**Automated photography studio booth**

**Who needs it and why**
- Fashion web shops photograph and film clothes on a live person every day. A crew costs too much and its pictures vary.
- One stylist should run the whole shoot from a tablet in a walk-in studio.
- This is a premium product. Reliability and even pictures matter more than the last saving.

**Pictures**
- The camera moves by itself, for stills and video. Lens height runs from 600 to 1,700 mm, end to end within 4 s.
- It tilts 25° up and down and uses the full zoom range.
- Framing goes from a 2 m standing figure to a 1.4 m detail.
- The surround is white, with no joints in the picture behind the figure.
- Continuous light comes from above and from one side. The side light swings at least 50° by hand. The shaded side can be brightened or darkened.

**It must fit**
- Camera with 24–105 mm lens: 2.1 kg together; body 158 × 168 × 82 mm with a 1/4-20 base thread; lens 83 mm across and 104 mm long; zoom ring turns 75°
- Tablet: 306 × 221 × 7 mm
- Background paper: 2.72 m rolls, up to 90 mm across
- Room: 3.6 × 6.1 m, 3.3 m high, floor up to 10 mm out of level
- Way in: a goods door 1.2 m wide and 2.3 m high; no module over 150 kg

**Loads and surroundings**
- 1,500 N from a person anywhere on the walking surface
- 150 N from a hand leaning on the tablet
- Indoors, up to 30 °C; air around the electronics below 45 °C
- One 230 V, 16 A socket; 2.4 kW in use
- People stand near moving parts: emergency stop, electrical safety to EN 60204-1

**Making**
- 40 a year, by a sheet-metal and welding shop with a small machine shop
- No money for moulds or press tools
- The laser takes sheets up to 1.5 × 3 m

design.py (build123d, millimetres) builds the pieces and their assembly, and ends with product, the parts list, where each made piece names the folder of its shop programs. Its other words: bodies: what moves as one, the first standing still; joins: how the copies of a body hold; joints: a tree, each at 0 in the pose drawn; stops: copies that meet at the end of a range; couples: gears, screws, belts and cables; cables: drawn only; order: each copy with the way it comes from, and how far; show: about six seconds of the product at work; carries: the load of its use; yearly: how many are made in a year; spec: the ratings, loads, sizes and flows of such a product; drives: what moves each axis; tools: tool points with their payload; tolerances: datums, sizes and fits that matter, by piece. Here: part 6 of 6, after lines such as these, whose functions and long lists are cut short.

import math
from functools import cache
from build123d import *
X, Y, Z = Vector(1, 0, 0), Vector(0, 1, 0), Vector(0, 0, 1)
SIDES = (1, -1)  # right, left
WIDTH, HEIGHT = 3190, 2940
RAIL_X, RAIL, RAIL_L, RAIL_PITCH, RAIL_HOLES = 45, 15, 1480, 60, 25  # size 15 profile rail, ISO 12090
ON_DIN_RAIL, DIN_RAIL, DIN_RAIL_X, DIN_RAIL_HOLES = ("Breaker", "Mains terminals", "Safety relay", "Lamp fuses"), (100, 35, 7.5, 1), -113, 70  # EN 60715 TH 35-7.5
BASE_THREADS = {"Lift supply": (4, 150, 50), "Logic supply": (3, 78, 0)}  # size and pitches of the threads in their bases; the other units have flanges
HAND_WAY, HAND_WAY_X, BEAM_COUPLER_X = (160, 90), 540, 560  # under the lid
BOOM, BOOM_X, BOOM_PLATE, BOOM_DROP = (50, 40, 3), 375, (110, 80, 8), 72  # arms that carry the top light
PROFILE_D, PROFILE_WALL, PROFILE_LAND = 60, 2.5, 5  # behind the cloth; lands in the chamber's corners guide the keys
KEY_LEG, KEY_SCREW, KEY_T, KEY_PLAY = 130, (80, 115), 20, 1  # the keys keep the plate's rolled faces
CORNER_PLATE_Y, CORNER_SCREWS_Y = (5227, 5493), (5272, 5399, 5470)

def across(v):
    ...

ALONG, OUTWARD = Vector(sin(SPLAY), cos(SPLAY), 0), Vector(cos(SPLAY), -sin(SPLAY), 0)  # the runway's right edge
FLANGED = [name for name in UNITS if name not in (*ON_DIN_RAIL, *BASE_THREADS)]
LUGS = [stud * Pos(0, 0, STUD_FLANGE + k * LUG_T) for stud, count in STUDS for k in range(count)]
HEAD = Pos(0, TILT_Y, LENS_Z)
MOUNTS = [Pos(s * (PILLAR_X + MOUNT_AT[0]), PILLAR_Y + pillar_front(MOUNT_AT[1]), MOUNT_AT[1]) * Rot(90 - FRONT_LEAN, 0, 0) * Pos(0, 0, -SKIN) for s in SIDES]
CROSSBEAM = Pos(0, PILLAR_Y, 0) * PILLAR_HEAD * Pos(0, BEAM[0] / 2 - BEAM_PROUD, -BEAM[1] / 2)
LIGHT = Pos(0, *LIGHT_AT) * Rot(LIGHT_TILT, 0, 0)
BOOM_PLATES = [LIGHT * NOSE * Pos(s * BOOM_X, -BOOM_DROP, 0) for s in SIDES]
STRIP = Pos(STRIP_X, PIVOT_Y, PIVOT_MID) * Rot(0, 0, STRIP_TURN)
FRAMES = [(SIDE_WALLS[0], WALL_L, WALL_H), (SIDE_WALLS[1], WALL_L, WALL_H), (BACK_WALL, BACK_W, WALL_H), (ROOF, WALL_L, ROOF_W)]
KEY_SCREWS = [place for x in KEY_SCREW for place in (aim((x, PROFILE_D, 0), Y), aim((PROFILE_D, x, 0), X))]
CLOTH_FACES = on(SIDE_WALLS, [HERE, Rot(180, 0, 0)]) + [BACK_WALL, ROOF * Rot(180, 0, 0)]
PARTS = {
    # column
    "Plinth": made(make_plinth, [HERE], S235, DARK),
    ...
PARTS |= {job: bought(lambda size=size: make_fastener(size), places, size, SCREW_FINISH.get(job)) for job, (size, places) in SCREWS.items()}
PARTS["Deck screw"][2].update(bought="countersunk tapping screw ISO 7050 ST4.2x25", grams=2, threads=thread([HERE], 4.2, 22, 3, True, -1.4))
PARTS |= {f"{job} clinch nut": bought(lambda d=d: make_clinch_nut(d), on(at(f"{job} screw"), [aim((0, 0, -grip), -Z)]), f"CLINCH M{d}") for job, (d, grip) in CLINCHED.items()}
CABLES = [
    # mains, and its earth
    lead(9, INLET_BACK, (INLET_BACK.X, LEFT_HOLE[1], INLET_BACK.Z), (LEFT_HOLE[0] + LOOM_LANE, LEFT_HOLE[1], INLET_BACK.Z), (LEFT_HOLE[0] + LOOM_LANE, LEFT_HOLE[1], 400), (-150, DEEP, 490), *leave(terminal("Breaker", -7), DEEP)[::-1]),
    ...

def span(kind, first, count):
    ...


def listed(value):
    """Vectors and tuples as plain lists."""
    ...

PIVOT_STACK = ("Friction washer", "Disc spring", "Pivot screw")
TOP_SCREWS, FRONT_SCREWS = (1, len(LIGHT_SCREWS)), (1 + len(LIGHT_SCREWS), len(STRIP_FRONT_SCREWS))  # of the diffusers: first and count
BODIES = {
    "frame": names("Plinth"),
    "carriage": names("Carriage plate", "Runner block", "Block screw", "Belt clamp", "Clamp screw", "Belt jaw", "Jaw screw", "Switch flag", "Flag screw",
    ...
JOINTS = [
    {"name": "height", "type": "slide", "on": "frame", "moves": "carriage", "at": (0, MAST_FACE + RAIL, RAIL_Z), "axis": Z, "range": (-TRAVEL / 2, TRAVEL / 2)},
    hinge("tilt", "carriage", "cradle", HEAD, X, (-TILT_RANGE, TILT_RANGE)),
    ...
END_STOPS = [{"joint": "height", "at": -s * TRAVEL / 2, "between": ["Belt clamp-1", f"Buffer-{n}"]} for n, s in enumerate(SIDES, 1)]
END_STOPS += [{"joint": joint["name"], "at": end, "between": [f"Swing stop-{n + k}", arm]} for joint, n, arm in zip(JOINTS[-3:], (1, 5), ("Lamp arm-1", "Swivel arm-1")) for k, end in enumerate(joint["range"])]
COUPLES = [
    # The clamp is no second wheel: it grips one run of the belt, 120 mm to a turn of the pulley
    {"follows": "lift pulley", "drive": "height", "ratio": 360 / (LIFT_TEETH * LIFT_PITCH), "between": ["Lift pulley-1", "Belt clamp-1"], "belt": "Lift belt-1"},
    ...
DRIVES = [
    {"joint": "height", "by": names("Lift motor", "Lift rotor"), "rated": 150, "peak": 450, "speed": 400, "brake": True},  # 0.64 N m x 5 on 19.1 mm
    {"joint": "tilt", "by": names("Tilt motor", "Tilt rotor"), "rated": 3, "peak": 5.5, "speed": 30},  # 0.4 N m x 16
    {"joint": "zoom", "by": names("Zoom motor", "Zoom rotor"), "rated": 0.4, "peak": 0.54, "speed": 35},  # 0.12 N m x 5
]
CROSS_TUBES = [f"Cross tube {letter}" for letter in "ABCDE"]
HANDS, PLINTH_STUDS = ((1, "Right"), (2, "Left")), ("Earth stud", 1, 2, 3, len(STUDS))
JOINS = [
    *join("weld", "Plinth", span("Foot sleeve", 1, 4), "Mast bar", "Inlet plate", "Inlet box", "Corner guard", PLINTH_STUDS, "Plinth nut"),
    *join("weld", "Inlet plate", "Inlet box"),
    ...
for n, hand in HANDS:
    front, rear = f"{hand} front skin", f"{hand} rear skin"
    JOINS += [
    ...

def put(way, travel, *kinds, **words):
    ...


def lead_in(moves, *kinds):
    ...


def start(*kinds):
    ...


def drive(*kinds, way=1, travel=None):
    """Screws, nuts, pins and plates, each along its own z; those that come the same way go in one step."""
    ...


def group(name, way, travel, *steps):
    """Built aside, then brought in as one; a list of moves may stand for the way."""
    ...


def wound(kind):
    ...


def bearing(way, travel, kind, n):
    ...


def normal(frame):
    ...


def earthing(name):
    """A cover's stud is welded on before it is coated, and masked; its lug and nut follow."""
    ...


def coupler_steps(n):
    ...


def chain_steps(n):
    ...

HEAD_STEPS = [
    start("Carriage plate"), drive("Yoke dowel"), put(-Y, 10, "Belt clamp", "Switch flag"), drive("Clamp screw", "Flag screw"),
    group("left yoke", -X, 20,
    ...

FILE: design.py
LIFT_STEPS = [
    start("Mast"), drive("Rail"), drive("Rail screw"), put(Z, RAIL_L / 2 + 90, ("Runner block", 2, 4)), put(Z, RAIL_L / 2, ("Runner block", 1, 3)),
    group("buffers", Y, 10, start(("Stop block", 1)), drive(("Buffer", 1))), group("upper buffer", Y, 10, start(("Stop block", 2)), drive(("Buffer", 2))),
    drive("Stop screw", "Limit switch"), drive("Switch screw"),
    group("lift drive", -Z, 120, start("Motor plate"), put(X, 10, "Right mast foot"), put(-X, 10, "Left mast foot"),
          group("geared motor", -Y, 40, start("Gearbox", "Gearbox input", "Gearbox output"), put(-Y, 35, "Lift motor", "Lift rotor"), drive("Servo screw"), drive("Hub screw", travel=35)),
          drive("Gearbox screw"), put(Y, 25, "Lift pulley"), drive("Pulley washer"), drive("Pulley screw")),
    drive("Mast dowel", travel=14), drive("Mast screw", "Mast cap"), drive("Mast cap screw"),
    group("tensioner", Z, 60, start("Tensioner"),
          group("idler", Y, 20, start("Idler axle"), group("idler wheel", Y, 22, start("Idler"), bearing(Y, 20, "Small bearing", 1), bearing(Y, 12, "Small bearing", 2)),
                put(-Z, 12, "Idler clip")),
          drive("Axle nut"), drive("Jack nut"), drive("Jack screw")),
    wound("Lift belt"), drive("Tensioner screw"), put(-Y, 100, "Rib"), drive("Rib screw"),
    group("head", [X * -2, Y * 40], None, *HEAD_STEPS), drive("Block screw"), lead_in([Z * -130, Y * 200], "Belt jaw"), drive("Jaw screw"),
    chain_steps(1), drive("Panel switch"), drive("Interlock screw"),
]
COLUMN_STEPS = [
    start("Plinth"), put(-Z, 30, span("Foot sleeve", 1, 4), "Inlet plate"), put(-Z, 80, "Mast bar"), put(-Z, 80, "Inlet box"), put(Z, 10, "Corner guard"), drive(PLINTH_STUDS, "Plinth nut"), put(-Z, 45, "Column foot"),
    drive("Mains inlet", "Network socket", travel=55), drive("Inlet screw", "Loom grommet", "Lamp supply", "Air filter"),
    *(drive(("Earth lug", *numbers)) for numbers in ((1, 2, 5, len(LUGS)), (3, 6), (4, 7))), drive(("Earth nut", *PLINTH_STUDS[1:]), "Supply screw", "Filter screw"),
    group("lift", Z, 50, *LIFT_STEPS), drive("Base screw"), put(Z, 35, "Computer shelf"), drive("Shelf screw"),
    put(-Y, 180, "Computer"), put(-Y, 180, "Computer strap"), drive("Strap screw"),
    group("electronics", -Y, 30, start("Electronics plate"), drive("Unit clinch nut", "DIN rail clinch nut"), earthing("Electronics plate"), drive("Standoff", "DIN rail", *FLANGED, *BASE_THREADS),
          drive("Unit screw", "DIN rail screw", *(f"{name} screw" for name in BASE_THREADS), "Motion board"), drive("Board screw", *ON_DIN_RAIL)),
    drive("Plate screw"),
    *(group(f"{hand.lower()} skin", X * s, 40, start(f"{hand} skin"), put(X * -s, 30, ("Panel ledge", n)), drive(span("Skin pad", 4 * n - 3, 4), span("Front clinch nut", 5 * n - 4, 5)), earthing(f"{hand} skin"))
      for (n, hand), s in zip(HANDS, SIDES)),
    *(lead_in([X * -30 * s, Z * 130, Y * 330], span("Skin screw", 4 * n - 3, 4)) for n, s in enumerate(SIDES, 1)),
    group("front", Y, 60, start("Front panel"), drive(("Cap clinch nut", 2, 4)), earthing("Front panel"), drive("Window"), drive("Stop button", travel=50), drive("Button nut", way=-1, travel=42)), drive("Front screw"),
    group("service panel", -Y, 60, start("Service panel"), drive("Hem clinch nut", ("Cap clinch nut", 1, 3)), earthing("Service panel")), drive("Hem screw"),
    group("top", Z, 120, start("Cap"), earthing("Cap"), drive("Fan", "Big fan", way=-1), drive("Fan guard"), drive("Fan screw"), drive("Fan nut"),
          group("hanger", -Z, 10, start("Sensor hanger"), drive("Hanger clinch nut")), drive("Hanger screw", "Depth sensor"), drive("Sensor screw")),
    drive("Cap screw"),
]

def pillar_steps(n, hand):
    side = X * SIDES[n - 1]
    return group(f"{hand.lower()} pillar", side, 60,
                 start(("Sole", n)), put(-Z, 10, ("Link plate", n), span("Foot sleeve", 2 * n + 3, 2)), put(-Z, 65, ("Plinth band", n)), put(Z, 10, ("Pillar core", n)), put(Z, 10, ("Head plate", n)),
                 group(f"{hand.lower()} pillar back", Y, 100, start(f"{hand} rear skin"), put(-Y, 10, span("Nut plate", 2 * n - 1, 2)), drive(span("Hatch clinch nut", 4 * n - 3, 4))),
                 group(f"{hand.lower()} pillar front", ALONG * -1 if n == 1 else across(ALONG) * -1, 420, start(f"{hand} front skin"), drive(("Mount plate", n), way=-1)),
                 drive(*([("Lead grommet", 1), ("Beam bush", 2)] if n == 1 else ["Blind grommet"]), ("Sole grommet", n)), put(-Z, 45, span("Levelling foot", 2 * n - 1, 2)))


def pivot_steps(*numbers):
    return [drive((kind, *numbers), travel=travel) for kind, travel in zip(PIVOT_STACK, (50, 50, 75))]


def arm_steps(name, kind, n, k, way):
    return group(name, way, 20, start((kind, n)), put(-Y, 10, ("Root plate", k)), drive(("Pivot bush", k)))


def frame_steps(k, first, rails_, last):
    """A stile takes two corner keys, the rails slide onto them, and the second stile closes the frame."""
    x, y, travel = FRAMES[k][0].x_axis.direction, FRAMES[k][0].y_axis.direction, KEY_LEG + 10
    return [start(first), put(-y, travel, ("Corner key", 4 * k + 1)), put(y, travel, ("Corner key", 4 * k + 2)), put(x, travel, rails_),
            group(f"stile {k + 1}", x, travel, start(last), put(-y, travel, ("Corner key", 4 * k + 3)), put(y, travel, ("Corner key", 4 * k + 4))),
            drive(span("Key screw", 4 * len(KEY_SCREWS) * k + 1, 4 * len(KEY_SCREWS)))]


def cloth_steps(name, face, keder, sheet):
    return group(name, normal(CLOTH_FACES[face]), 15, start(keder), put(normal(CLOTH_FACES[face]), 5, sheet))


STRIP_FRONTWARD, BEAM_BACKWARD, BEAM_UP = STRIP.y_axis.direction, CROSSBEAM.y_axis.direction, normal(CROSSBEAM)
ORDER = sum([
    start(("Floor beam", 1)), put(Y, 10, span("Joist", 1, 7)), put(Y, 10, ("Floor beam", 2)), drive(span("Weld nut", 7, 8)), drive(("Crush sleeve", 3, 4, 9, 10), travel=42), put(-Z, 45, span("Levelling foot", 11, 8)),
    group("stage floor", Y, 20, start(("Floor beam", 3)), put(Y, 10, span("Joist", 8, 7)), put(Y, 10, ("Floor beam", 4)), put(X, 10, ("Base rail", 1)), put(-X, 10, ("Base rail", 2)),
          drive("Base cap", span("Weld nut", 15, 8)), drive(("Crush sleeve", 5, 6, 11, 12), "Thread sleeve", travel=42), put(-Z, 45, span("Levelling foot", 19, 8))),
    group("runway", -Y, 20, start("Right runway rail"), put(-X, 10, *CROSS_TUBES), put(-X, 10, "Left runway rail"),
          drive(("Crush sleeve", 1, 2, 7, 8, 13, 14, 15, 16), travel=42), drive("Runway end", span("Weld nut", 1, 6)), put(-Z, 45, span("Levelling foot", 5, 6))),
    drive("Floor bolt"), drive("Floor nut"),
    group("column", -Y, 20, *COLUMN_STEPS), drive("Plinth bolt"),
    *(pillar_steps(n, hand) for n, hand in HANDS), drive("Pillar bolt"),
    put(Z, 20, "Front deck", "Rear deck", "Stage board"), drive("Deck screw"), put(X, 10, ("Edge cover", 1)), put(-X, 10, ("Edge cover", 2)), drive("Cover screw"),
    group("beam", Z, 120, start("Crossbeam"), drive("Beam top"), put(X, 10, ("Beam end", 1)), put(-X, 10, ("Beam end", 2)), put(X, 10, ("Tongue", 1)), put(-X, 10, ("Tongue", 2)),
          drive("Boom doubler"), put(Y, 10, "Boom"), put(Y, 10, "Boom plate"), drive("Beam pad", way=-1), drive("Drain screw", ("Beam bush", 1)),
          lead_in([BEAM_BACKWARD * -100, X * (HAND_WAY_X - BOOM_X), BEAM_UP * 90], "Boom bush"),
          group("beam coupler", [BEAM_BACKWARD * -80, BEAM_UP * 80], None, *coupler_steps(3)), drive(("Coupler screw", 5, 6))),
    drive("Beam screw"),
    group("top light", -normal(BOOM_PLATES[0]), 20, start("Light housing"),
          *(lead_in([normal(LIGHT) * 2, LIGHT.y_axis.direction * way, normal(LIGHT) * -15], span("Diffuser clinch nut", first, 7)) for first, way in ((1, -30), (8, 30))),
          lead_in([LIGHT.y_axis.direction * 150, normal(LIGHT) * -100], "Light nut plate"), *(put(X * s, 950, ("Light rib", n)) for n, s in enumerate(SIDES, 1)),
          drive("Wire clinch nut", travel=100), drive("Wire screw"), put(X, 10, ("Light end", 1)), put(-X, 10, ("Light end", 2)),
          lead_in([normal(LIGHT) * -55, LIGHT.y_axis.direction * -38, normal(LIGHT) * -50], "LED panel"), drive("Panel screw"), drive("Light diffuser", way=-1), drive(span("Diffuser screw", *TOP_SCREWS)), drive("Light bush", travel=20)),
    drive("Boom screw", "Beam lid"), drive("Lid screw"),
    group("right hatch", Y, 45, start(("Hatch", 1)), *(group(f"coupler {n}", -Y, 10, *coupler_steps(n)) for n in (1, 2)), drive(span("Coupler screw", 1, 4))),
    group("left hatch", Y, 45, start(("Hatch", 2)), drive("Tablet charger"), drive("Charger screw")), drive("Hatch screw"),
    group("strip light", Y, 20, start("Strip housing"),
          *(lead_in([STRIP_FRONTWARD * -2, STRIP.x_axis.direction * way, STRIP_FRONTWARD * 15], span("Diffuser clinch nut", FRONT_SCREWS[0] + k, 4)) for k, way in ((0, -30), (4, 30))),
          put(Z, 10, ("Strip end", 1)), put(-Z, 10, ("Strip end", 2)), drive(("Lead grommet", 2), span("Swing stop", 1, 4)),
          group("spine", STRIP_FRONTWARD, 200, start("Strip spine"), drive("Spine clinch nut", "Strip unit clinch nut", travel=35)), drive("Spine screw"),
          drive("LED unit", travel=170), drive("Strip unit screw"), drive("Strip diffuser"), drive(span("Diffuser screw", *FRONT_SCREWS)),
          arm_steps("upper lamp arm", "Lamp arm", 1, 1, Z), arm_steps("lower lamp arm", "Lamp arm", 2, 2, -Z), *pivot_steps(1, 2)),
    group("reflector", Y, 20, start("Reflector core"), drive("White face"), drive("Black face", way=-1), drive("Reflector fork", travel=60), drive("Fork screw"),
          arm_steps("upper reflector arm", "Reflector arm", 1, 3, Z), arm_steps("lower reflector arm", "Reflector arm", 2, 4, -Z), *pivot_steps(3, 4)),
    drive("Root screw", "Blanking plate"),
    group("swivel", normal(MOUNTS[1]), 20, start("Swivel arm"), drive("Swivel pad", way=-1), drive("Swivel bush")), drive("Pad screw"), drive("Mount bush", travel=14),
    group("tablet holder", Z, 45, start("Tablet neck"), drive("Swivel spindle", travel=50), drive("Spindle screw", ("Swing stop", 5, 6)), drive("Tablet tray"), drive("Neck screw"),
          drive("Tablet"), drive("Tablet plug"), drive("Tablet bezel"), drive("Bezel screw")),
    *(drive(piece, travel=20) for piece in (("Friction washer", 5), ("Disc spring", 5), "Spindle washer", "Spindle nut")),
    *(group(f"{hand.lower()} post", Z, 50, start(("Corner post", n)), put(X * s, 10, ("Corner plate", n)), put(-Y, 10, ("Roll hook", n))) for (n, hand), s in zip(HANDS, SIDES)), drive("Corner screw"),
    group("back wall", Y, 100, *frame_steps(2, ("Wall stile", 3), "Back rail", ("Wall stile", 4))),
    *(group(f"{hand.lower()} wall", X * s, 50, *frame_steps(n - 1, ("Front post", n), span("Wall rail", 2 * n - 1, 2), ("Wall stile", n))) for (n, hand), s in zip(HANDS, SIDES)),
    *(group(f"{hand.lower()} gable", Z, 20, start(f"{hand} wedge"), put(X * -s, 10, ("Wedge plate", n))) for (n, hand), s in zip(HANDS, SIDES)), drive("Wall screw", travel=PROFILE_D + 10),
    group("roof", Z, 100, *frame_steps(3, ("Roof beam", 1), "Roof rail", ("Roof beam", 2))), drive("Roof screw", travel=42),
    *(cloth_steps(f"side cloth {n}", n - 1, ("Side keder", n), ("Side cloth", n)) for n in range(1, 5)),
    cloth_steps("back cloth", 4, "Back keder", "Back cloth"), cloth_steps("roof cloth", 5, "Roof keder", "Roof cloth"),
], [])

SHOW = [
    {"light": True, "seconds": 0.5},
    {"move": {"height": 550, "tilt": -15}, "seconds": 1.5},
    {"move": {"zoom": 70, "tilt": -3}, "seconds": 1.5},
    {"move": {"height": -600, "tilt": 0}, "seconds": 3},
    {"move": {"height": 0, "tilt": 0, "zoom": 0, "strip light": 15, "reflector": 40, "tablet": -25}, "seconds": 2},
]

product = listed({
    "name": "Robotic photo studio",
    "yearly": 40,
    "pieces": {name: words | ({"folder": words["folder"] or name.lower().replace(" ", "_")} if "folder" in words else {}) for name, (_, _, words) in PARTS.items()},
    "bodies": BODIES,
    "joins": JOINS,
    "joints": JOINTS,
    "stops": END_STOPS,
    "couples": COUPLES,
    "drives": DRIVES,
    "tools": [{"on": "Cradle-1", "at": HEAD.position, "payload_kg": 2.1}],
    # 230 V 16 A: inlet with filter and main switch in its box, breaker with 30 mA trip, terminals, then the three supplies and the computer.
    # The earth core has a stud of its own on the plinth. A second stud feeds the PE terminals, and these the three supplies and the
    # computer's three-core cord; each cover and the electronics plate has a lead to one of two bonding studs. No mains leaves the column.
    # 48 V 6.7 A, lift supply: straight to the lift drive, which feeds the lift motor (260 W at peak force and full speed) and reads its encoder.
    # 24 V 6.3 A, logic supply (5 A taken): through the safety relay to the tilt and zoom drives; straight to the lift drive's logic and brake
    # output, motion board, five fans, router, hub and tablet charger. The tilt drive reads its motor's encoder; the hub gives the camera USB and 19 V.
    # 48 V 41 A, lamp supply: top light 17.5 A and strip light 15 A, each behind a 25 A fuse, on a 4 mm2 lead with its DMX pair, and on
    # 2.5 mm2 from lamp to lamp. Each panel's driver takes brightness and colour from DMX. The leads part at the couplers in pillar and beam.
    # Motion board: step and direction to the three drives, a DMX line to each light, the status ring; inputs for the lift drive's alarm, the
    # three height switches (24 V), tilt encoder and zoom switch (5 V).
    # Brake, 24 V 0.3 A: the lift drive opens it only while it has torque, so a trip or the loss of either supply drops it.
    # Stop button and panel switch open the safety relay's four contacts: the lift drive's two STO inputs, the brake, and 24 V to tilt and zoom.
    "cables": CABLES,
    # The dowel holes are reamed through both pieces while their screws hold them; the pieces then stay together as marked sets.
    "tolerances": {"together": [pair for hand in ("Left", "Right") for pair in (["Carriage plate", f"{hand} yoke arm"], ["Mast", f"{hand} mast foot"])]},
    "order": ORDER,
    "show": SHOW,
    "carries": [{"on": ["Stage board-5"], "newtons": 1500}, {"on": ["Rear deck-1"], "newtons": 1500}],
    "spec": {"size": [WIDTH, CORNER_PLATE_Y[1], HEIGHT], "grams": 700000, "volts": 230, "watts": 2400,
             "loads": [{"on": "Tablet tray-1", "newtons": 150}]},  # a hand that leans on the tablet
})
